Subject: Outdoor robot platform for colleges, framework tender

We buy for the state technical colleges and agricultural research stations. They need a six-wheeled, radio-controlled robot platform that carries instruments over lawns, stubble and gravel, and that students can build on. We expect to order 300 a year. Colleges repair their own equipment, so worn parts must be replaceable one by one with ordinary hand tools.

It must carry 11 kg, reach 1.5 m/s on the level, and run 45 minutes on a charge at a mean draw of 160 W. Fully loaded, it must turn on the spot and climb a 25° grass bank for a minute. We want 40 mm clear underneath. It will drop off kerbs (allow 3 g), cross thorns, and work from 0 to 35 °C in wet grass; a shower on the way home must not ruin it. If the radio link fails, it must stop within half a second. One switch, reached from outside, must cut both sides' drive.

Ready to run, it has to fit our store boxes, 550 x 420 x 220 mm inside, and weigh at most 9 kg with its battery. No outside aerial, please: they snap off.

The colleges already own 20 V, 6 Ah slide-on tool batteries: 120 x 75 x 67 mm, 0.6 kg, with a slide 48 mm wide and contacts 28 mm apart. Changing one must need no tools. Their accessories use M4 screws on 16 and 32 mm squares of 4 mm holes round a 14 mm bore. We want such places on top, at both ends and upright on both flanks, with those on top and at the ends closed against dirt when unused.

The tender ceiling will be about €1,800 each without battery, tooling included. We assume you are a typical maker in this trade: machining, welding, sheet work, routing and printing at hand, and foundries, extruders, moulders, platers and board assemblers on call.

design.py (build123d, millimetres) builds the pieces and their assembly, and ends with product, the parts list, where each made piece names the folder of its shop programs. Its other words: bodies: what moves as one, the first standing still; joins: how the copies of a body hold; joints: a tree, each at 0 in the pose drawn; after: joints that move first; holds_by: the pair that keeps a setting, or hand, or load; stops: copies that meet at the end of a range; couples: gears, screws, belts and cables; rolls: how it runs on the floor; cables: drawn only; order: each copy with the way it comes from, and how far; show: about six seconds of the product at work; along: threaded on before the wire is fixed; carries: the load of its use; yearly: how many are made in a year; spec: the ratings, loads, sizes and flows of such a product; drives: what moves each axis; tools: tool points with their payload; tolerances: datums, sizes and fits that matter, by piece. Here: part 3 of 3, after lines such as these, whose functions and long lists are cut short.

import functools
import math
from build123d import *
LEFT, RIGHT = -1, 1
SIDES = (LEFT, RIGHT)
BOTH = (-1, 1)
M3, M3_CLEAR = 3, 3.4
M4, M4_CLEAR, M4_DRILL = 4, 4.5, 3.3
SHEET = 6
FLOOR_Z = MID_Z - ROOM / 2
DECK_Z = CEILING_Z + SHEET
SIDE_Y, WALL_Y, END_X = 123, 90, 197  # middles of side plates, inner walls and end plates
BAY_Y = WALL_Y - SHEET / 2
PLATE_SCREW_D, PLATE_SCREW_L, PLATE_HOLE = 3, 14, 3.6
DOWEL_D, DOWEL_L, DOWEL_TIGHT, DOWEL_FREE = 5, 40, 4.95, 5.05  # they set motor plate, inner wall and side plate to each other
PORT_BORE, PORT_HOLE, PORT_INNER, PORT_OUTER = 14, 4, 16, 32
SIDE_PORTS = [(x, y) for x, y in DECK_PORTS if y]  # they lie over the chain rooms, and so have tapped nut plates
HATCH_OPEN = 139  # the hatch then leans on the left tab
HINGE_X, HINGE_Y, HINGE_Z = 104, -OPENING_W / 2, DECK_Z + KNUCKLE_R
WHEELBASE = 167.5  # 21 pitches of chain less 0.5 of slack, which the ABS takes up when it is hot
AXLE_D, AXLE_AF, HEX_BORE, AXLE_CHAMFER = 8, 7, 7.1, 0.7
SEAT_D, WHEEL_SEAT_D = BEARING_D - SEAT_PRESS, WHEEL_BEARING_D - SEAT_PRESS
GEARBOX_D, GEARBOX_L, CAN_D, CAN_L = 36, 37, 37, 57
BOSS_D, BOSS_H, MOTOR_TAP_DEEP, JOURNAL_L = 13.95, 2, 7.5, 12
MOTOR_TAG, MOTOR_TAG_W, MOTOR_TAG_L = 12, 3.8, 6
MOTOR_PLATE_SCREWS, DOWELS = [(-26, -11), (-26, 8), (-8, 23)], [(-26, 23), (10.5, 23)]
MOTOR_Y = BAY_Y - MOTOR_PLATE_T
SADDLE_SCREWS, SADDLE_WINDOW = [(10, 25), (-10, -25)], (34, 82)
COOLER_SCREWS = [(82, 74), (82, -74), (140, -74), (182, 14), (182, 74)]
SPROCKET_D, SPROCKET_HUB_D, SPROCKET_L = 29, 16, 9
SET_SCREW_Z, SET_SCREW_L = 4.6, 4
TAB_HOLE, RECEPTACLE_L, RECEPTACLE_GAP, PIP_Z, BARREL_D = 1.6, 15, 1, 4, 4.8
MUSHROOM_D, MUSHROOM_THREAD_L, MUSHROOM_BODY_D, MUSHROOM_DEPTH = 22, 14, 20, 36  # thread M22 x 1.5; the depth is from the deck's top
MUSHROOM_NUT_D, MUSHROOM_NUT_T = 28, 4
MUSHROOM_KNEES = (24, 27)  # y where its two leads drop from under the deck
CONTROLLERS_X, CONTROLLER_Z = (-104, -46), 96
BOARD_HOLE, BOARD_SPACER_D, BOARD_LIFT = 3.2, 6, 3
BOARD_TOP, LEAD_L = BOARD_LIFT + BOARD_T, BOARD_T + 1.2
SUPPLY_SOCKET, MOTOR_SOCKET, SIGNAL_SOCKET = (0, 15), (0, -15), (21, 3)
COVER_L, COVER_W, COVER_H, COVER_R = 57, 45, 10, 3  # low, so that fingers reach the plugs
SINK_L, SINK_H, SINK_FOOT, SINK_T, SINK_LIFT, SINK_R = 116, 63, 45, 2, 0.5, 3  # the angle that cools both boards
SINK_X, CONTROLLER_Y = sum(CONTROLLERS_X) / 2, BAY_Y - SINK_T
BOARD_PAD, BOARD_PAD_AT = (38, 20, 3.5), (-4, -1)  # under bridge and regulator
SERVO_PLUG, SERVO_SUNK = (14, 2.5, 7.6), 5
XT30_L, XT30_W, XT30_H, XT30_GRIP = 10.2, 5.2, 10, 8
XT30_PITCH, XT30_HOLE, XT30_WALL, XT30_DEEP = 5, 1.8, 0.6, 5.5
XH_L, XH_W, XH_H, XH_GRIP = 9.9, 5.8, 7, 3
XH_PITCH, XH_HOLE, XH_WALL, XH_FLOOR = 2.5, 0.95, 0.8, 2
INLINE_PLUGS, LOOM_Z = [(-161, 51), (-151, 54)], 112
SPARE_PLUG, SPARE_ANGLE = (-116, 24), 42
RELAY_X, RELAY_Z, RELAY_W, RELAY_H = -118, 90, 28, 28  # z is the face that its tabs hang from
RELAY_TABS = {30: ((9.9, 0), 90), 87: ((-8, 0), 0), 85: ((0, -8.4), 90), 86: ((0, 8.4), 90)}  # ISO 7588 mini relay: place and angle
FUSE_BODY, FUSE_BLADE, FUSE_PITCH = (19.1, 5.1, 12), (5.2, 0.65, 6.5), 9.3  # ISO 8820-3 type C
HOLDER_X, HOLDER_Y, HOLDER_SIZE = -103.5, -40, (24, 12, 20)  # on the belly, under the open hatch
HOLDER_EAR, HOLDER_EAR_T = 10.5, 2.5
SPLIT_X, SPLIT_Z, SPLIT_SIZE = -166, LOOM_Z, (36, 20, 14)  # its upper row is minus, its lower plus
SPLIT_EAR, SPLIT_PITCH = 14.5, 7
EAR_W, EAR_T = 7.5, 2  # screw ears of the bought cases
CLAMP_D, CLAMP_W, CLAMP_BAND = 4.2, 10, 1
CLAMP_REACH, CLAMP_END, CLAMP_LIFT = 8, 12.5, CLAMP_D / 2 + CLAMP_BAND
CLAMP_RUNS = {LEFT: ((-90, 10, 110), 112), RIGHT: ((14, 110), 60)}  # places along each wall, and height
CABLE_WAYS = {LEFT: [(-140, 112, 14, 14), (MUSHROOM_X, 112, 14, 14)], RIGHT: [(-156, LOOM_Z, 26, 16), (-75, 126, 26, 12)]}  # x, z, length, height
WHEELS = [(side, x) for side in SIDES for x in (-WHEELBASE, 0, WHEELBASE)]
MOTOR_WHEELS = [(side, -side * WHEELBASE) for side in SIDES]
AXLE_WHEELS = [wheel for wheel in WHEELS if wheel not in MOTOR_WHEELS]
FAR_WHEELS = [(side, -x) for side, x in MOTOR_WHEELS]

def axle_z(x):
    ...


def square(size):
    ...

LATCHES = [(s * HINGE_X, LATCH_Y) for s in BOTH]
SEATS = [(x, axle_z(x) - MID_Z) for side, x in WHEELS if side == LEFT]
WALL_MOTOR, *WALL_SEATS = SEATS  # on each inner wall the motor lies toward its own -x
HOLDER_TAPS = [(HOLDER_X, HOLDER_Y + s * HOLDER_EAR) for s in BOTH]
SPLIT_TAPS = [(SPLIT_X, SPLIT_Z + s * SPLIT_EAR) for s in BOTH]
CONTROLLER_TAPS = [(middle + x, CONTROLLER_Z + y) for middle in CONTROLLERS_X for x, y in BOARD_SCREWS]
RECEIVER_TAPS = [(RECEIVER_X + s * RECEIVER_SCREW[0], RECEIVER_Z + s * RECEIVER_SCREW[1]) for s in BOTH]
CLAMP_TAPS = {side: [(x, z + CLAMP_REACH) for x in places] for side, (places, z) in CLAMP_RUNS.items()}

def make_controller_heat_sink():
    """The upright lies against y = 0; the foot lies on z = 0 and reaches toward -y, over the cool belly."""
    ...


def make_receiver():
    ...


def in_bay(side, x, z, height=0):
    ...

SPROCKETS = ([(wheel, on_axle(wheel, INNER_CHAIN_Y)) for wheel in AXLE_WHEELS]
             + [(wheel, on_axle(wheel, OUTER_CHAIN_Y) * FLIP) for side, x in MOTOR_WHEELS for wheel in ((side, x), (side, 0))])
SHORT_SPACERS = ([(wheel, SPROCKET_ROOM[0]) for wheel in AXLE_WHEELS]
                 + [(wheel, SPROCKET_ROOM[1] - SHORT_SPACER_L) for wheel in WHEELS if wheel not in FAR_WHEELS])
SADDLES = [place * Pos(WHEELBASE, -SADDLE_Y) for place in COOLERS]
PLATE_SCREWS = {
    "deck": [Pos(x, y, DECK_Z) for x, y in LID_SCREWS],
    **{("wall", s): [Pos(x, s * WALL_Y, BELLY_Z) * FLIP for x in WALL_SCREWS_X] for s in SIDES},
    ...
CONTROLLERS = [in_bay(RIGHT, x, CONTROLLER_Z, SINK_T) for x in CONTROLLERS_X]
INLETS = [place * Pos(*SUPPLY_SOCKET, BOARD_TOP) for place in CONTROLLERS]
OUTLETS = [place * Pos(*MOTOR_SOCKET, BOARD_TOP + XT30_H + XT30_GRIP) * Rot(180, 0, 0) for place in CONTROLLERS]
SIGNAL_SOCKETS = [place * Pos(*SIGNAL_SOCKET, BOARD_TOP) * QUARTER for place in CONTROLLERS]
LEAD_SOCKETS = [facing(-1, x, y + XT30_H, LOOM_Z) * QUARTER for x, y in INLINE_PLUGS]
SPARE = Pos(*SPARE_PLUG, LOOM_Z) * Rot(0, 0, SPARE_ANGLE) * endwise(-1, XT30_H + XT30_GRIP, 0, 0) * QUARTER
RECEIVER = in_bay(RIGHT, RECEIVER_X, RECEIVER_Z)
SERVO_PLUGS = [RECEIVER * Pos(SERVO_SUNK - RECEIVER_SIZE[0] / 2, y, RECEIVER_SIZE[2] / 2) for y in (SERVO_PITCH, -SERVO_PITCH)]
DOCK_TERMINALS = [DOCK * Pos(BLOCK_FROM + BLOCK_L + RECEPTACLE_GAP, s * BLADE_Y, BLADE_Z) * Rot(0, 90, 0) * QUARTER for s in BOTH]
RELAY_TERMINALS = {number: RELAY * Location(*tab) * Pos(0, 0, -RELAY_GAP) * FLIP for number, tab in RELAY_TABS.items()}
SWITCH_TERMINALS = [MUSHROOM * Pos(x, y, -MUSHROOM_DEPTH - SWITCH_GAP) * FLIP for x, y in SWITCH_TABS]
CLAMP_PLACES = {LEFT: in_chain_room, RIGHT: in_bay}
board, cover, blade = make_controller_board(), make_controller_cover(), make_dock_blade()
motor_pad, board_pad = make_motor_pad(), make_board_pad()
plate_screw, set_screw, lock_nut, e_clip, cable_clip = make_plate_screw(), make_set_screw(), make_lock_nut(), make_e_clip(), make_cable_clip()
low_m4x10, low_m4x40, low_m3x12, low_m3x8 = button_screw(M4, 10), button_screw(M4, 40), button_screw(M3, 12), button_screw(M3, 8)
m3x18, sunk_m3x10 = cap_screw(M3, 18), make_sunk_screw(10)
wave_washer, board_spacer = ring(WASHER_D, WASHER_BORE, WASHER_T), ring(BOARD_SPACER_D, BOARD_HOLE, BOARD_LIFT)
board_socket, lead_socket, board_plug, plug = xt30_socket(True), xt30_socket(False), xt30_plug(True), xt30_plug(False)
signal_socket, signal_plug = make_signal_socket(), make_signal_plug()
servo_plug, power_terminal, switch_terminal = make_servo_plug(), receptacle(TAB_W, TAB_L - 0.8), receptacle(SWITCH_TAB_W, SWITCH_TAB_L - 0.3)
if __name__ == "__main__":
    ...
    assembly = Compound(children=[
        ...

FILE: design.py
        *[in_bay(LEFT, x, z, EAR_T) * low_m3x8 for x, z in SPLIT_TAPS],  # Wall screw
        *[in_bay(RIGHT, x, z, EAR_T) * low_m3x8 for x, z in RECEIVER_TAPS],  # Wall screw
        Pos(SINK_X, BAY_Y, FLOOR_Z + SINK_LIFT) * make_controller_heat_sink(),  # Controller heat sink-1
        *[place * Pos(*BOARD_PAD_AT) * board_pad for place in CONTROLLERS],  # Board thermal pad
        *[in_bay(RIGHT, x, z, SINK_T) * board_spacer for x, z in CONTROLLER_TAPS],  # Board spacer
        *[place * Pos(0, 0, BOARD_LIFT) * board for place in CONTROLLERS],  # Controller board
        *[place * cover for place in CONTROLLERS],  # Controller cover
        *[in_bay(RIGHT, x, z, SINK_T + COVER_H) * m3x18 for x, z in CONTROLLER_TAPS],  # Controller screw
        *[place * board_socket for place in INLETS],  # XT30 board socket
        *[place * board_plug for place in OUTLETS],  # XT30 board plug
        *[place * lead_socket for place in OUTLETS + LEAD_SOCKETS],  # XT30 lead socket
        *[place * plug for place in INLETS + LEAD_SOCKETS + [SPARE]],  # XT30 plug
        *[place * signal_socket for place in SIGNAL_SOCKETS],  # Signal socket
        *[place * signal_plug for place in SIGNAL_SOCKETS],  # Signal plug
        RECEIVER * make_receiver(),  # Receiver-1
        *[place * servo_plug for place in SERVO_PLUGS],  # Servo plug
        *[CLAMP_PLACES[side](side, x, z - CLAMP_REACH) * cable_clip for side in SIDES for x, z in CLAMP_TAPS[side]],  # Cable clip
        *[CLAMP_PLACES[side](side, x, z, 2 * CLAMP_BAND) * low_m3x8 for side in SIDES for x, z in CLAMP_TAPS[side]],  # Wall screw
        *[Pos(x, y, FLOOR_Z + HOLDER_EAR_T) * low_m3x8 for x, y in HOLDER_TAPS],  # Wall screw
    ])


# ---------------------------------------------------------------- product

UP, DOWN, FORE, AFT = (0, 0, 1), (0, 0, -1), (-1, 0, 0), (1, 0, 0)


def across(way):
    return (0, way, 0)


def copies(name, first, last=None):
    return [f"{name}-{n}" for n in range(first, (last or first) + 1)]


def owned(name, owners, *wheels, each=1):
    """The copies of a piece that belong to these wheels; owners lists the wheel of each."""
    return [f"{name}-{n * each + k + 1}" for n, owner in enumerate(owners) if owner in wheels for k in range(each)]


def plate_screws(key):
    keys = [k for k, places in PLATE_SCREWS.items() for _ in places]
    return owned("Plate screw", keys, key)


def wheel_name(wheel):
    side, x = wheel
    return f"{'left' if side == LEFT else 'right'} {('front', 'middle', 'rear')[round(x / WHEELBASE) + 1]} wheel"


def shaft_of(wheel):
    return (owned("Axle", AXLE_WHEELS, wheel) + owned("Motor shaft", MOTOR_WHEELS, wheel))[0]


SPROCKET_WHEELS = [wheel for wheel, _ in SPROCKETS]


def wheel_body(wheel):
    return [shaft_of(wheel), *owned("E-clip", AXLE_WHEELS, wheel), *owned("Wheel screw, nylon patch", WHEELS, wheel, each=4),
            *owned("Bearing inner ring", AXLE_WHEELS, wheel), *owned("Sprocket", SPROCKET_WHEELS, wheel),
            *owned("Set screw, nylon patch", SPROCKET_WHEELS, wheel),
            *owned("Short spacer", [owner for owner, _ in SHORT_SPACERS], wheel), *owned("Long spacer", FAR_WHEELS, wheel),
            *(owned(name, WHEELS, wheel)[0] for name in (
                "Tyre", "Rim", "Hub", "Pinch screw, nylon patch", "Hub plate", "Bearing sleeve", "Wheel bearing inner ring"))]


def chain_couples():
    """On each side the motor's chain turns the middle axle, and the second chain the far one."""
    for n, motor in enumerate(MOTOR_WHEELS):
        side, x = motor
        middle, far = (side, 0), (side, -x)
        inner, outer = owned("Sprocket", SPROCKET_WHEELS, middle)
        yield {"follows": wheel_name(middle), "drive": wheel_name(motor),
               "between": [outer, *owned("Sprocket", SPROCKET_WHEELS, motor)], "belt": f"Chain-{2 * n + 1}"}
        yield {"follows": wheel_name(far), "drive": wheel_name(middle),
               "between": [*owned("Sprocket", SPROCKET_WHEELS, far), inner], "belt": f"Chain-{2 * n + 2}"}


def put(names, way=None, travel=30):
    step = {"put": [names] if isinstance(names, str) else names}
    return {**step, "from": way, "travel": travel} if way else step


def way_of(place, direction=(0, 0, 1)):
    return tuple(round(v, 6) for v in (place * Pos(*direction)).position - place.position)


def bearing_steps(name, numbers, way):
    return [put([f"{name} outer ring-{n}", f"{name} inner ring-{n}"], way, 12) for n in numbers]


def motor_group(side):
    n = SIDES.index(side) + 1
    return {"group": f"motor {n}", "steps": [put([f"Gearbox-{n}", f"Motor-{n}", f"Motor shaft-{n}"]), put(f"Motor plate-{n}", across(side), 100),
                                             put(owned("Motor screw, nylon patch", SIDES, side, each=4), across(side))]}


def cooler_steps(side):
    n = SIDES.index(side) + 1
    screws = lambda first, each: copies("Cooling plate screw, nylon patch", first + (n - 1) * each, first + n * each - 1)
    return [{"group": f"cooler {n}", "steps": [put(f"Cooling plate-{n}"), put(f"Motor saddle-{n}", UP), put(screws(1, len(SADDLE_SCREWS)), DOWN),
                                               put(f"Motor thermal pad-{n}", UP)]},
            put(f"@cooler {n}", DOWN), put(f"Cooler guard-{n}", DOWN), put(screws(1 + len(SADDLES) * len(SADDLE_SCREWS), len(COOLER_SCREWS)), DOWN)]


def drive_steps(side):
    """Motor, axles and sprockets of one side, on its inner wall."""
    n, out, inward = SIDES.index(side) + 1, across(side), across(-side)
    idle = [wheel for wheel in AXLE_WHEELS if wheel[0] == side]
    steps = bearing_steps("Bearing", [AXLE_WHEELS.index(wheel) + 1 for wheel in idle], inward)
    steps += [put(owned("Dowel", SIDES, side, each=len(DOWELS)), out), put(f"@motor {n}", inward, 100),
              put(owned("Motor plate screw, nylon patch", SIDES, side, each=len(MOTOR_PLATE_SCREWS)), inward),
              put(owned("Axle", AXLE_WHEELS, *idle), inward, 100), put(owned("E-clip", AXLE_WHEELS, *idle), UP, 12)]
    spacers = [f"Short spacer-{k}" for k, (wheel, _) in enumerate(SHORT_SPACERS, 1) if wheel[0] == side]
    steps.append(put(spacers[:2], out, 90))
    for k, (wheel, place) in enumerate(SPROCKETS, 1):
        if wheel[0] == side:
            steps += [put(f"Sprocket-{k}", out, 90), put(f"Set screw, nylon patch-{k}", way_of(place, (1, 0, 0)), 12)]
    return steps + [put([*spacers[2:], f"Long spacer-{n}"], out, 90)]


def controller_steps(n):
    bay, soldered = across(LEFT), [f"XT30 board socket-{n}", f"XT30 board plug-{n}", f"Signal socket-{n}"]
    return [{"group": f"controller {n}", "steps": [put(f"Controller board-{n}"), put(soldered, bay, 10)]},
            put(f"Board thermal pad-{n}", bay, 10), put(copies("Board spacer", 4 * n - 3, 4 * n), bay, 10),
            put(f"@controller {n}", bay), put(f"Controller cover-{n}", bay),
            put(copies("Controller screw", 4 * n - 3, 4 * n), bay), put([f"XT30 plug-{n}", f"XT30 lead socket-{n}", f"Signal plug-{n}"], bay)]


def wheel_steps(wheel):
    n, out = WHEELS.index(wheel) + 1, across(wheel[0])
    return [put(f"Bearing sleeve-{n}", out, 60), put(f"Hub-{n}", out, 40), put(f"Pinch screw, nylon patch-{n}", UP, 20),
            # The tyre is pressed and cured on its primed rim
            {"group": f"wheel {n}", "steps": [put(f"Rim-{n}"), {"put": [f"Tyre-{n}"], "in_place": "poured"}]},
            put(f"@wheel {n}", out, 50), put(f"Hub plate-{n}", out), put(owned("Wheel screw, nylon patch", WHEELS, wheel, each=4), out, 40)]


ORDER = [
    *[motor_group(side) for side in SIDES],
    {"group": "dock", "steps": [put("Battery dock-1"), put(copies("Dock blade", 1, 2), across(LEFT)), put(copies("Power terminal", 1, 2), FORE, 20)]},
    {"group": "left wall", "steps": [
        put("Left inner wall-1"), put(copies("Cable clip", 1, 3), across(LEFT)), put(copies("Wall screw", 5, 7), across(LEFT)), *drive_steps(LEFT),
        put("@dock", across(RIGHT)), put(copies("Dock screw, nylon patch", 1, 4), across(RIGHT)), put(["Relay-1", "Distribution block-1"], across(RIGHT)),
        put(copies("Wall screw", 1, 2), across(RIGHT)), put("Wave washer-7", across(RIGHT)), put("Relay screw-1", across(RIGHT)),
        put("Lock nut-9", across(LEFT), 12), put(copies("Power terminal", 3, 6), DOWN, 12)]},
    {"group": "right wall", "steps": [
        put("Right inner wall-1"), *drive_steps(RIGHT), put("Controller heat sink-1", across(LEFT)), *controller_steps(1), *controller_steps(2),
        put("Receiver-1", across(LEFT)), put(copies("Wall screw", 3, 4), across(LEFT)), put(copies("Servo plug", 1, 2), FORE, 8),
        put(copies("Cable clip", 4, 5), across(LEFT)), put(copies("Wall screw", 8, 9), across(LEFT))]},
    *[{"group": f"{name} side", "steps": [put(f"{name.title()} side plate-1"), *bearing_steps("Wheel bearing", range(3 * n + 1, 3 * n + 4), across(SIDES[n]))]}
      for n, name in enumerate(("left", "right"))],
    {"group": "hatch", "steps": [put("Hatch-1"), put("Hatch pull-1", UP), put(plate_screws("pull"), DOWN), put(copies("Hinge knuckle", 1, 4), UP),
                                 put(copies("Hinge screw", 1, 4), UP)]},
    {"group": "deck", "steps": [
        put("Deck-1"), put("Stop button-1", UP, 50), put("Stop button nut-1", DOWN, 40), put(copies("Switch terminal", 1, 2), DOWN, 15), put("@hatch", UP), put(copies("Hinge knuckle", 5, 6), UP), put(copies("Hinge screw", 5, 6), UP),
        put(copies("Hinge pin", 1, 2), FORE, 35), put(copies("Lock nut", 1, 2), AFT, 12), put(copies("Latch", 1, 2), UP), put(copies("Latch screw", 1, 2), UP),
        put(copies("Hatch stop", 1, 2), DOWN), put(copies("Wave washer", 1, 2), DOWN), put(copies("Lock nut", 3, 4), DOWN),
        *[step for n in range(1, len(SIDE_PORTS) + 1) for step in (put(f"Nut plate-{n}", DOWN), put(copies("Nut plate screw, nylon patch", 2 * n - 1, 2 * n), UP))]]},
    put("Belly-1"), put(copies("Shoe screw", 1, 4), DOWN, 45), put(copies("Wave washer", 3, 6), UP, 40), put(copies("Lock nut", 5, 8), UP, 40),
    put(copies("Chain shoe", 1, 4), UP, 40), put("Fuse holder-1", UP), put(copies("Wall screw", 10, 11), UP), put("Fuse-1", UP),
    *[step for name, s in zip(("left", "right"), SIDES) for step in (put(f"@{name} wall", UP, 100), put(plate_screws(("wall", s)), DOWN))],
    # A chain is laid through its shoe and round its sprockets, and closed with its connecting link
    {"put": copies("Chain", 1, 4), "in_place": "wound"},
    *[step for n, s in enumerate(BOTH, 1) for step in (put(f"End plate-{n}", (s, 0, 0)), put(plate_screws(("end", s)), (s, 0, 0)))],
    *[step for name, s in zip(("left", "right"), SIDES) for step in (put(f"@{name} side", across(s), 60), put(plate_screws(("side", s)), across(s)))],
    put(plate_screws("belly"), DOWN), *cooler_steps(LEFT), *cooler_steps(RIGHT),
    put(copies("XT30 lead socket", 3, 4), UP, 50), put(copies("XT30 plug", 3, 4), across(LEFT), 15), put("XT30 plug-5", UP, 50),
    {"put": ["Battery-1"], "path": [[70, 0, 0], [0, 30, 0], [0, 0, 100]]},
    put("@deck", UP, 60), put(plate_screws("deck"), UP),
    put(copies("Port shield", 1, 9), UP, 15), put(copies("Port shield", 10, 12), FORE, 15), put(copies("Port shield", 13, 15), AFT, 15),
    *[step for wheel in WHEELS for step in wheel_steps(wheel)],
]

MAIN_WIRE, BRANCH_WIRE, MOTOR_WIRE, JUMPER_WIRE, SIGNAL_WIRE = 2.8, 2.4, 2, 1.6, 1.2  # 14, 16, 18, 20 and 24 AWG
WIRE_BEND, IN_CLAMP = 3.4, 1.05  # bends, in diameters; half the spacing of a pair in a clamp
# The wires are single cores with silicone insulation; their slack for plugging is not drawn
RED, DARK, WHITE = "#c8201c rubber", "black rubber", "white rubber"


def wire(d, finish, *corners):
    """A wire that runs straight from corner to corner, and rounds each."""
    points = [Vector(corner) for corner in corners]
    ways = [(b - a).normalized() for a, b in zip(points, points[1:])]
    through = [(points[0], ways[0])]
    for corner, into, out in zip(points[1:], ways, ways[1:]):
        tangent = WIRE_BEND * d * math.tan(math.radians(into.get_angle(out)) / 2)
        through += [(corner - into * tangent, into), (corner + out * tangent, out)]
    through.append((points[-1], ways[-1]))
    return {"d": d, "finish": finish, "through": [["hull", [round(v, 2) for v in at], [round(v, 3) for v in way]] for at, way in through]}


def lead(d, finishes, *corners):
    """Wires side by side; a corner is its middle, and the step from there to the first wire."""
    last = len(finishes) - 1
    return [wire(d, finish, *[Vector(at) + Vector(step) * (1 - 2 * k / last) for at, step in corners]) for k, finish in enumerate(finishes)]


def crimp(terminal):
    """Where the wire leaves a push-on terminal."""
    return (terminal * Pos(0, 0, RECEPTACLE_L)).position


def main_wires():
    """Pack, fuse, relay and distribution block, and the return."""
    plus, minus = (crimp(terminal) for terminal in DOCK_TERMINALS)
    feed, outlet = crimp(RELAY_TERMINALS[30]) - (0, 1, 0), crimp(RELAY_TERMINALS[87])
    inlet, low, past, upper = SPLIT_X + 2 * SPLIT_PITCH, feed.Z - 10, RELAY_W + 5 - BAY_Y, SPLIT_Z + XT30_PITCH / 2
    live, holder = HOLDER_X + FUSE_PITCH / 2, HOLDER_Y - HOLDER_SIZE[1] / 2
    return [
        wire(MAIN_WIRE, RED, plus, (live, plus.Y, plus.Z), (live, plus.Y, low), (live, holder, low)),
        wire(MAIN_WIRE, RED, (feed.X, holder, low), (feed.X, feed.Y, low), feed),
        wire(MAIN_WIRE, RED, outlet, (outlet.X, outlet.Y, low), (inlet, 9 - BAY_Y, low), (inlet, 9 - BAY_Y, SPLIT_Z - SPLIT_SIZE[1] / 2)),
        wire(MAIN_WIRE, DARK, minus, minus - (8, 0, 0), (RELAY_X + 19, past, SPLIT_Z), (inlet, past, upper), (inlet, SPLIT_SIZE[2] - BAY_Y, upper))]


def coil_wires():
    """A jumper feeds the relay's coil from behind the fuse; its other end runs through the left chain room to the stop button, and back to the block's minus."""
    _, z = CLAMP_RUNS[LEFT]
    feed, coil_in, coil_out = crimp(RELAY_TERMINALS[30]) + (0, 1.3, 0), crimp(RELAY_TERMINALS[86]), crimp(RELAY_TERMINALS[85])
    live, switched = (crimp(terminal) for terminal in SWITCH_TERMINALS)
    run, way, low, high = -BAY_Y - SHEET - CLAMP_LIFT, CABLE_WAYS[LEFT][0][0], z - IN_CLAMP, z + IN_CLAMP
    return [
        wire(JUMPER_WIRE, RED, feed, feed - (0, 0, 6), coil_in - (0, 0, 6), coil_in),
        wire(MOTOR_WIRE, DARK, coil_out, coil_out - (0, 0, 8), (way + 2, coil_out.Y, coil_out.Z - 8), (way + 2, coil_out.Y, low), (way + 2, run, low),
             (live.X, run, low), (live.X, MUSHROOM_KNEES[0], low), (live.X, MUSHROOM_KNEES[0], live.Z - 11), live - (0, 0, 11), live),
        wire(MOTOR_WIRE, DARK, switched, switched - (0, 0, 8), (live.X, MUSHROOM_KNEES[1], switched.Z - 8), (live.X, MUSHROOM_KNEES[1], high), (live.X, run, high),
             (way - 1, run, high), (way - 1, 8 - BAY_Y, high), (SPLIT_X + SPLIT_SIZE[0] / 2, 8 - BAY_Y, high))]


ABREAST, STACKED, PAIR = (XT30_PITCH / 2, 0, 0), (0, 0, XT30_PITCH / 2), (RED, DARK)
PLUG_Y = CONTROLLER_Y - BOARD_TOP - XT30_H - XT30_GRIP  # backs of the plugs on the controllers


def supply_leads():
    """Three pairs leave the block, each with black from its upper row: one for each controller, through the right chain room, and a spare."""
    face, (way_x, way_z, *_), loop, leads = SPLIT_SIZE[2] - BAY_Y, CABLE_WAYS[RIGHT][1], PLUG_Y - 12, []
    outlets, black_first = [SPLIT_X + k * SPLIT_PITCH for k in (-2, -1, 0)], PAIR[::-1]
    for outlet, (x, y), socket, s in zip(outlets, INLINE_PLUGS, CONTROLLERS_X[::-1], (1, -1)):
        run, entry, z = SIDE_Y - 20 + 3 * s, way_x + 6 * s, CONTROLLER_Z + SUPPLY_SOCKET[1]
        leads += lead(BRANCH_WIRE, black_first, *[((u, v, LOOM_Z), STACKED) for u, v in ((outlet, face), (outlet, -20), (x, 20), (x, y - XT30_GRIP))])
        leads += lead(BRANCH_WIRE, black_first, *[(at, STACKED) for at in (
            (x, y + XT30_H, LOOM_Z), (x, run, LOOM_Z), (way_x - 55, run, LOOM_Z), (way_x - 25, run, way_z), (entry, run, way_z))],
            *[((u, loop, v), Vector(step) + (0, 2, 0)) for u, v, step in ((entry, way_z, STACKED), (socket, z, ABREAST))], ((socket, PLUG_Y, z), ABREAST))
    x, y = SPARE_PLUG
    knee = y - (x - outlets[2]) * math.tan(math.radians(SPARE_ANGLE))
    return leads + lead(BRANCH_WIRE, black_first, *[((u, v, LOOM_Z), STACKED) for u, v in ((outlets[2], face), (outlets[2], knee), SPARE_PLUG)])


def motor_leads():
    """The right motor's pair crosses the bay; the left motor's runs in clips along the foot of the right wall."""
    (right, left), z, tags = CONTROLLERS_X, CONTROLLER_Z + MOTOR_SOCKET[1], GEARBOX_L + CAN_L + MOTOR_TAG_L - 2 - MOTOR_Y
    (_, last_clip), low = CLAMP_RUNS[RIGHT]
    reach, axle, spread, close, run = WHEELBASE - MOTOR_TAG_W / 2, axle_z(WHEELBASE), (0, 0, MOTOR_TAG), (0, 0, IN_CLAMP), BAY_Y - CLAMP_LIFT
    back = Vector(ABREAST) * -1
    return (lead(MOTOR_WIRE, PAIR, ((right, PLUG_Y, z), back), ((right, PLUG_Y - 20, z), back), ((right, -tags, axle), spread), ((-reach, -tags, axle), spread))
            + lead(MOTOR_WIRE, PAIR[::-1], ((left, PLUG_Y, z), ABREAST), ((left, PLUG_Y - 8, z), ABREAST), ((left, PLUG_Y - 8, low), (2.5, 0, IN_CLAMP)),
                   ((-12, run, low), close), ((last_clip + 20, run, low), close), ((last_clip + 20, tags, axle), spread), ((reach, tags, axle), spread)))


def signal_leads():
    """Pulse, 5 V and ground from each controller to its channel of the receiver."""
    top, z, leads = CONTROLLER_Y - BOARD_TOP - XH_H - XH_GRIP, CONTROLLER_Z + SIGNAL_SOCKET[1], []
    for middle, plug, loop, back in zip(CONTROLLERS_X, SERVO_PLUGS, (top - 17, top - 10), (10, 17)):
        x, end = middle + SIGNAL_SOCKET[0], (plug * Pos(-SERVO_PLUG[0], 0)).position
        leads += lead(SIGNAL_WIRE, (WHITE, RED, DARK), ((x, top, z), (0, 0, XH_PITCH)), ((x, loop, z), (0, 0, 1.6)),
                      ((end.X - back, loop, end.Z), (-1, 0, 1.3)), (end - (back, 0, 0), (-1.5, 2, 0)), (end, (0, XH_PITCH, 0)))
    return leads


def made(folder, material, finish, **more):
    return {"folder": folder, "material": material, "finish": finish, **more}


def unit(name, material, finish, grams, **more):
    return {"bought": name, "material": material, "finish": finish, "grams": grams, **more}

def tapped(d, start, end):
    return {"male": False, "d": d, "pitch": {M3: 0.5, M4: 0.7}[d], "from": start, "to": end}


def close_seats(points, d):
    return {"features": [{"at": [x, y, SHEET / 2], "d": d, "size": "H8"} for x, y in points]}


PAYLOAD_KG, PAYLOAD_N = 11, 110
RATED_NM, PEAK_NM, WHEEL_RPM = 2.4, 6, 230
BLACK, GRAPHITE, YELLOW, ANODISED = "#343436 plastic", "#2e2e30 plastic", "#f2c812 plastic", "#202022 anodised"
GEARMOTOR = "planetary gear motor 36 mm, brushed, 20 V, 44 : 1, 230 rpm without load, 2.4 N m at 4 A, with suppression capacitors, 87 mm hexagon shaft"
BEARING = "flanged ball bearing 8 x 14 x 5, shielded, 7 mm hexagon bore"
WHEEL_BEARING = "flanged ball bearing F6901-2RS, 12 x 24 x 6, sealed"
STOP_BUTTON = "latching mushroom stop button 22 mm, twist to release, red 40 mm head, one opening contact 6 A, 4.8 mm tabs, sealed, for 6 mm panels, with ring nut"

product = {
    "name": "Six-wheeled all-terrain robot platform, skid-steered",
    "yearly": 300,
    "pieces": {
        **{name: made(name.lower().replace(" ", "_"), "ABS", BLACK) for name in (
            "Belly", "Deck", "Hatch", "Left side plate", "Right side plate", "Left inner wall", "Right inner wall", "End plate",
            "Hatch pull", "Latch", "Hatch stop", "Controller cover")},
        "Port shield": made("port_shield", "TPE", "#3c3c3e plastic"),
        "Hinge knuckle": made("hinge_knuckle", "acetal (POM)", GRAPHITE),
        "Tyre": made("tyre", "rubber NR", "#303032 rubber"),
        "Rim": made("rim", "PA6-GF30", GRAPHITE),
        "Hub": made("hub", "aluminium 6061-T6", "aluminium"),
        "Hub plate": made("hub_plate", "aluminium 6061-T6", "aluminium"),
        "Short spacer": made("short_spacer", "aluminium 6061-T6", "aluminium"),
        "Long spacer": made("long_spacer", "aluminium 6061-T6", "aluminium"),
        "Bearing sleeve": made("bearing_sleeve", "aluminium 6061-T6", "aluminium"),
        "Motor plate": made("motor_plate", "aluminium 6061-T6", ANODISED),
        "Motor saddle": made("motor_saddle", "aluminium 6061-T6", ANODISED),
        "Cooling plate": made("cooling_plate", "aluminium 5052-H32", ANODISED),
        "Cooler guard": made("cooler_guard", "acetal (POM)", GRAPHITE),
        "Controller heat sink": made("controller_heat_sink", "aluminium 5052-H32", ANODISED),
        "Nut plate": made("nut_plate", "aluminium 6061-T6", ANODISED),
        "Chain shoe": made("chain_shoe", "acetal (POM)", GRAPHITE),
        "Axle": made("axle", "stainless steel 303", "stainless steel"),
        "Battery dock": made("battery_dock", "PA12", GRAPHITE),
        "Dock blade": made("dock_blade", "brass C260", "tin"),
        "Controller board": made("controller_board", "FR4", "green"),
        "Plate screw": unit("wafer head screw for plastics 3 x 14, cross recess, black zinc", "steel", "blackened steel", 1.4, threads=[
            {"male": True, "d": PLATE_SCREW_D, "pitch": -1.3, "from": [0, 0, 0], "to": [0, 0, -PLATE_SCREW_L]}]),
        # The screws of drive and dock carry a dry locking patch, since liquid thread lock cracks ABS; the other screws in the plastic have no lock
        "Hinge screw": {"bought": "ISO4762 M4x16", "finish": "zinc steel"},
        "Hinge pin": {"bought": "ISO4762 M4x30", "finish": "zinc steel"},
        "Latch screw": {"bought": "ISO4762 M4x25", "finish": "zinc steel"},
        "Wheel screw, nylon patch": {"bought": "ISO4762 M4x14", "finish": "grey zinc steel"},
        "Pinch screw, nylon patch": {"bought": "ISO4762 M3x12", "finish": "zinc steel"},
        "Controller screw": {"bought": "ISO4762 M3x18", "finish": "blackened steel"},
        "Motor screw, nylon patch": {"bought": "ISO7380 M4x10", "finish": "zinc steel"},
        "Motor plate screw, nylon patch": {"bought": "ISO7380 M4x10", "finish": "zinc steel"},
        "Cooling plate screw, nylon patch": {"bought": "ISO7380 M3x8", "finish": "zinc steel"},
        "Nut plate screw, nylon patch": {"bought": "ISO10642 M3x10", "finish": "zinc steel"},
        # Its lock nut turns with it, and the wave washer's friction keeps the setting
        "Shoe screw": {"bought": "ISO7380 M4x40", "finish": "zinc steel"},
        "Dowel": {"bought": f"ISO2338 {DOWEL_D}x{DOWEL_L}", "finish": "stainless steel"},
        "Dock screw, nylon patch": {"bought": "ISO7380 M3x12", "finish": "zinc steel"},
        "Relay screw": {"bought": "ISO4762 M4x16", "finish": "zinc steel"},
        "Wall screw": {"bought": "ISO7380 M3x8", "finish": "blackened steel"},
        "Set screw, nylon patch": {"bought": "ISO4026 M4x4"},
        "Lock nut": {"bought": "ISO10511 M4", "finish": "zinc steel"},
        "Wave washer": {"bought": "DIN137 M4"},
        "E-clip": {"bought": "DIN6799 6"},
        "Board spacer": unit("round spacer M3 x 3, bore 3.2, outside 6, nylon", "PA6", "black plastic", 0.1),
        "Cable clip": unit("moulded cable clamp for a 4 mm bundle, one M3 screw", "PA6", "black plastic", 0.45),
        "Bearing outer ring": unit(BEARING, "steel", "steel", 2.2),
        "Bearing inner ring": unit(BEARING, "steel", "steel", 1.5),
        "Wheel bearing outer ring": unit(WHEEL_BEARING, "steel", "steel", 8.5),
        "Wheel bearing inner ring": unit(WHEEL_BEARING, "steel", "steel", 3.5),
        "Motor thermal pad": unit("thermal putty pad 74 x 27 x 2.5, 3 W/mK, without spring-back", "silicone", "grey rubber", 13),
        "Board thermal pad": unit("thermal gap pad 38 x 20 x 3.5, 3 W/mK, soft, insulating", "silicone", "grey rubber", 7),
        "Gearbox": unit(GEARMOTOR, "steel", "grey steel", 200, threads=[tapped(M4, [x, y, 0], [x, y, -MOTOR_TAP_DEEP]) for x, y in square(PORT_INNER)]),
        "Motor": unit(GEARMOTOR, "steel", "zinc steel", 220),
        "Motor shaft": unit(GEARMOTOR, "stainless steel", "stainless steel", 33),
        "Sprocket": unit("sprocket 05B-1, 10 teeth, 7 mm hexagon bore, tapped M4", "steel C45", "steel", 16, threads=[
            tapped(M4, [SPROCKET_HUB_D / 2, 0, SET_SCREW_Z], [HEX_BORE / 2, 0, SET_SCREW_Z])]),
        "Chain": unit("roller chain 05B-1, 52 pitches with a connecting link, dry waxed", "steel", "grey steel", 75),
        "Battery": unit("slide-on lithium-ion battery pack 20 V 6 Ah, with protection board, thermistor and sprung catch", "ABS", "#5a5a5c plastic", 600),
        "Relay": unit("mini relay with mounting ear, make contact 30 A at 28 V DC, 200 A inrush, coil 18 V 90 mA with diode, pulls in from 11 V",
                      "PA6", "black plastic", 35),
        "Fuse holder": unit("blade fuse holder ATO 30 A, with screw ears and 14 AWG leads", "PA6", "black plastic", 10),
        "Fuse": unit("blade fuse ATO 25 A 32 V", "PA6", "white plastic", 1.5),
        "Distribution block": unit("power distribution terminal block, 2 poles of 5 ways, 30 A", "PA6", "black plastic", 20),
        "Stop button": unit(STOP_BUTTON, "PA6", "red plastic", 40, threads=[
            {"male": True, "d": MUSHROOM_D, "pitch": 1.5, "from": [0, 0, 0], "to": [0, 0, -MUSHROOM_THREAD_L]}]),
        "Stop button nut": unit(STOP_BUTTON, "PA6", "black plastic", 1.2, threads=[
            {"male": False, "d": MUSHROOM_D, "pitch": 1.5, "from": [0, 0, MUSHROOM_NUT_T], "to": [0, 0, 0]}]),
        "Power terminal": unit("insulated push-on crimp terminal 6.3 mm, 30 A", "phosphor bronze", "blue plastic", 1),
        "Switch terminal": unit("insulated push-on crimp terminal 4.8 mm, 12 A", "brass", "red plastic", 0.8),
        "XT30 board socket": unit("XT30 socket connector for boards, 2 poles, 15 A", "PA6", YELLOW, 1),
        "XT30 board plug": unit("XT30 plug connector for boards, 2 poles, 15 A", "PA6", YELLOW, 1),
        "XT30 lead socket": unit("XT30 socket connector for leads, 2 poles, 15 A", "PA6", YELLOW, 1),
        "XT30 plug": unit("XT30 plug, 2 poles, 15 A", "PA6", YELLOW, 1),
        "Signal socket": unit("JST XH header connector, 3 poles, 3 A", "PA6", "white plastic", 0.4),
        "Signal plug": unit("JST XH plug, 3 poles, 3 A", "PA6", "white plastic", 0.3),
        "Servo plug": unit("servo lead plug, 3 poles, 3 A", "PA6", "black plastic", 0.3),
        "Receiver": unit("radio-control receiver 2.4 GHz, 6 channels, 5 V 0.2 W, with fail-safe and inner aerial", "ABS", "#48484a plastic", 14),
    },
    "bodies": {
        "hull": ["Belly-1"],
        **{wheel_name(wheel): wheel_body(wheel) for wheel in WHEELS},
        "hatch": ["Hatch-1", "Hatch pull-1", "Port shield-1", *plate_screws("pull"), *copies("Hinge knuckle", 1, 4), *copies("Hinge screw", 1, 4),
                  *copies("Hinge pin", 1, 2), *copies("Lock nut", 1, 2)],
        "front latch": ["Latch-1"],
        "rear latch": ["Latch-2"],
    },
    "joins": [
        *[[f"Tyre-{n}", f"Rim-{n}", "overmould"] for n in range(1, 7)],
        *[[f"Hub-{n}", shaft_of(wheel), "clamp"] for n, wheel in enumerate(WHEELS, 1)],
        *[[f"{name}-{n}", f"{'Left' if side == LEFT else 'Right'} {plate}-1", "press"]
          for name, plate, sides in (("Wheel bearing outer ring", "side plate", [side for side, _ in WHEELS]),
                                     ("Bearing outer ring", "inner wall", [side for side, _ in AXLE_WHEELS]),
                                     ("Dowel", "inner wall", [side for side in SIDES for _ in DOWELS])) for n, side in enumerate(sides, 1)],
        # The pads are tacky on one face
        *[[*pair, "glue"] for n in (1, 2) for pair in ((f"Motor thermal pad-{n}", f"Motor saddle-{n}"), (f"Board thermal pad-{n}", "Controller heat sink-1"))],
        *[[f"Port shield-{n}", plate, "snap"] for n, plate in enumerate(["Hatch-1"] + ["Deck-1"] * 8 + ["End plate-1"] * 3 + ["End plate-2"] * 3, 1)],
        *[[f"E-clip-{n}", f"Axle-{n}", "snap"] for n in range(1, 5)],
        # The pack's own sprung catch drops into the dock, and its button draws it back
        ["Battery-1", "Battery dock-1", "snap"],
        *[[f"Power terminal-{n}", tab, "snap"] for n, tab in enumerate(copies("Dock blade", 1, 2) + ["Relay-1"] * len(RELAY_TABS), 1)],
        *[[f"Switch terminal-{n}", "Stop button-1", "snap"] for n in (1, 2)],
        *[[f"{name}-{n}", f"Controller board-{n}", "solder"] for name in ("XT30 board socket", "XT30 board plug", "Signal socket") for n in (1, 2)],
        # Fuse and plugs hold by their sprung contacts
        ["Fuse-1", "Fuse holder-1", "press"],
        *[[*pair, "press"] for n in (1, 2) for pair in (
            (f"XT30 plug-{n}", f"XT30 board socket-{n}"), (f"XT30 board plug-{n}", f"XT30 lead socket-{n}"),
            (f"XT30 plug-{n + 2}", f"XT30 lead socket-{n + 2}"), (f"Signal plug-{n}", f"Signal socket-{n}"), (f"Servo plug-{n}", "Receiver-1"))],
    ],
    "joints": [
        *[{"name": wheel_name(wheel), "type": "hinge", "on": "hull", "moves": wheel_name(wheel),
           "at": [wheel[1], wheel[0] * SIDE_Y, axle_z(wheel[1])], "axis": [0, -1, 0]} for wheel in WHEELS],
        *[{"name": name, "type": "hinge", "on": "hull", "moves": name, "at": [x, y, DECK_Z], "axis": UP, "holds_by": [f"Latch-{n}", "Deck-1"]}
          for n, (name, (x, y)) in enumerate(zip(("front latch", "rear latch"), LATCHES), 1)],
        {"name": "hatch", "type": "hinge", "on": "hull", "moves": "hatch", "at": [0, HINGE_Y, HINGE_Z], "axis": AFT, "range": [0, HATCH_OPEN],
         "after": {"front latch": 90, "rear latch": 90}, "holds_by": "hand"},
    ],
    "stops": [{"joint": "hatch", "at": 0, "between": ["Hatch-1", "Hatch stop-1"]},
              {"joint": "hatch", "at": HATCH_OPEN, "between": ["Port shield-1", "Left side plate-1"]}],
    "couples": list(chain_couples()),
    "drives": [{"joint": wheel_name(wheel), "by": [f"Gearbox-{n}", f"Motor shaft-{n}"], "rated": RATED_NM, "peak": PEAK_NM,
                "speed": 6 * WHEEL_RPM, "brake": False} for n, wheel in enumerate(MOTOR_WHEELS, 1)],
    "rolls": {"along": FORE, "wheels": [[wheel_name(wheel), f"Tyre-{n}"] for n, wheel in enumerate(WHEELS, 1)]},
    # The payload is bolted to the ports round the hatch; it is taken in the middle of the deck
    "tools": [{"on": "Deck-1", "at": [0, 0, DECK_Z], "payload_kg": PAYLOAD_KG}],
    "carries": [{"on": ["Deck-1"], "newtons": PAYLOAD_N}],
    # Rails: 20 V from the pack, 8 A on average, 13 A on a loaded climb of 30 degrees and 20 A for seconds: lower blade, 25 A fuse,
    #   30 A relay contact, lower row of the distribution block (14 AWG); the return runs from the block's upper row to the upper blade.
    #   The stop button, when pressed, opens the minus side of the relay's coil, and so cuts both drives.
    #   At switch-on the contact charges the two bulk capacitors with up to 180 A for 0.1 ms.
    #   5 V, 50 mA from the regulator of each controller, through a diode, to the receiver (red and black of the signal leads).
    # Right motor: front controller, a full bridge held to 10 A; 16 AWG from the block, 18 AWG to the motor, XT30 plugs (15 A).
    # Left motor: rear controller, the same, with its pair turned round.
    # Receiver: a 3.3 V servo pulse to each controller's comparator (white). The controller's firmware is to short the motor, and so brake it, after 0.2 s
    #   without a pulse, under 15 V, and over 22.5 V (when relay, fuse or pack won't take the braking current), until the stick is centred.
    #   Downhill, where the motor's current turns round, it is to hold the speed to 0.8 m/s.
    #   From the measured current it is to reckon the motor's heat, and fall back to 4 A after two minutes at 6.5 A or 30 s at 10 A.
    #   It is not part of this design, nor are transmitter and charger
    # Heat: a gearmotor loses about 25 W at its rating; saddle and cooling plate take 0.3 W/K to the open air and the bay about as much,
    #   so without the guard it runs 50 K over the outside. A bridge loses 3 W on the climb, and runs 30 K over its heat sink.
    # The block's third pair is a spare 20 V outlet. There are no brakes, encoders, sensors or fans.
    "cables": [*main_wires(), *coil_wires(), *supply_leads(), *motor_leads(), *signal_leads()],
    "order": ORDER,
    "show": [
        {"move": {"roll": 450}, "seconds": 2},
        {"move": {"front latch": 90, "rear latch": 90}, "seconds": 0.6},
        {"move": {"hatch": 125}, "seconds": 1.2},
        {"move": {"hatch": 0}, "seconds": 1},
        {"move": {"front latch": 0, "rear latch": 0}, "seconds": 0.5},
        {"move": {"roll": 0}, "seconds": 1.5},
    ],
    "tolerances": {f"{name} {plate}": close_seats(*seats) for name in ("Left", "Right")
                   for plate, seats in (("side plate", (SEATS, WHEEL_SEAT_D)), ("inner wall", (WALL_SEATS, SEAT_D)))},
    "spec": {"size": [487.5, 376, 192], "grams": 8200, "volts": 20, "watts": 160, "run_hours": 0.75, "use": "vehicle, outdoor",
             "mates": [[plate, f"holes {size}"] for plate in ("Left side plate-1", "Right side plate-1") for size in (PORT_INNER, PORT_OUTER)],
             "loads": [{"on": "Deck-1", "newtons": PAYLOAD_N, "way": DOWN},
                       *[{"joint": wheel_name(wheel), "newton_metres": RATED_NM} for wheel in MOTOR_WHEELS]]},
}
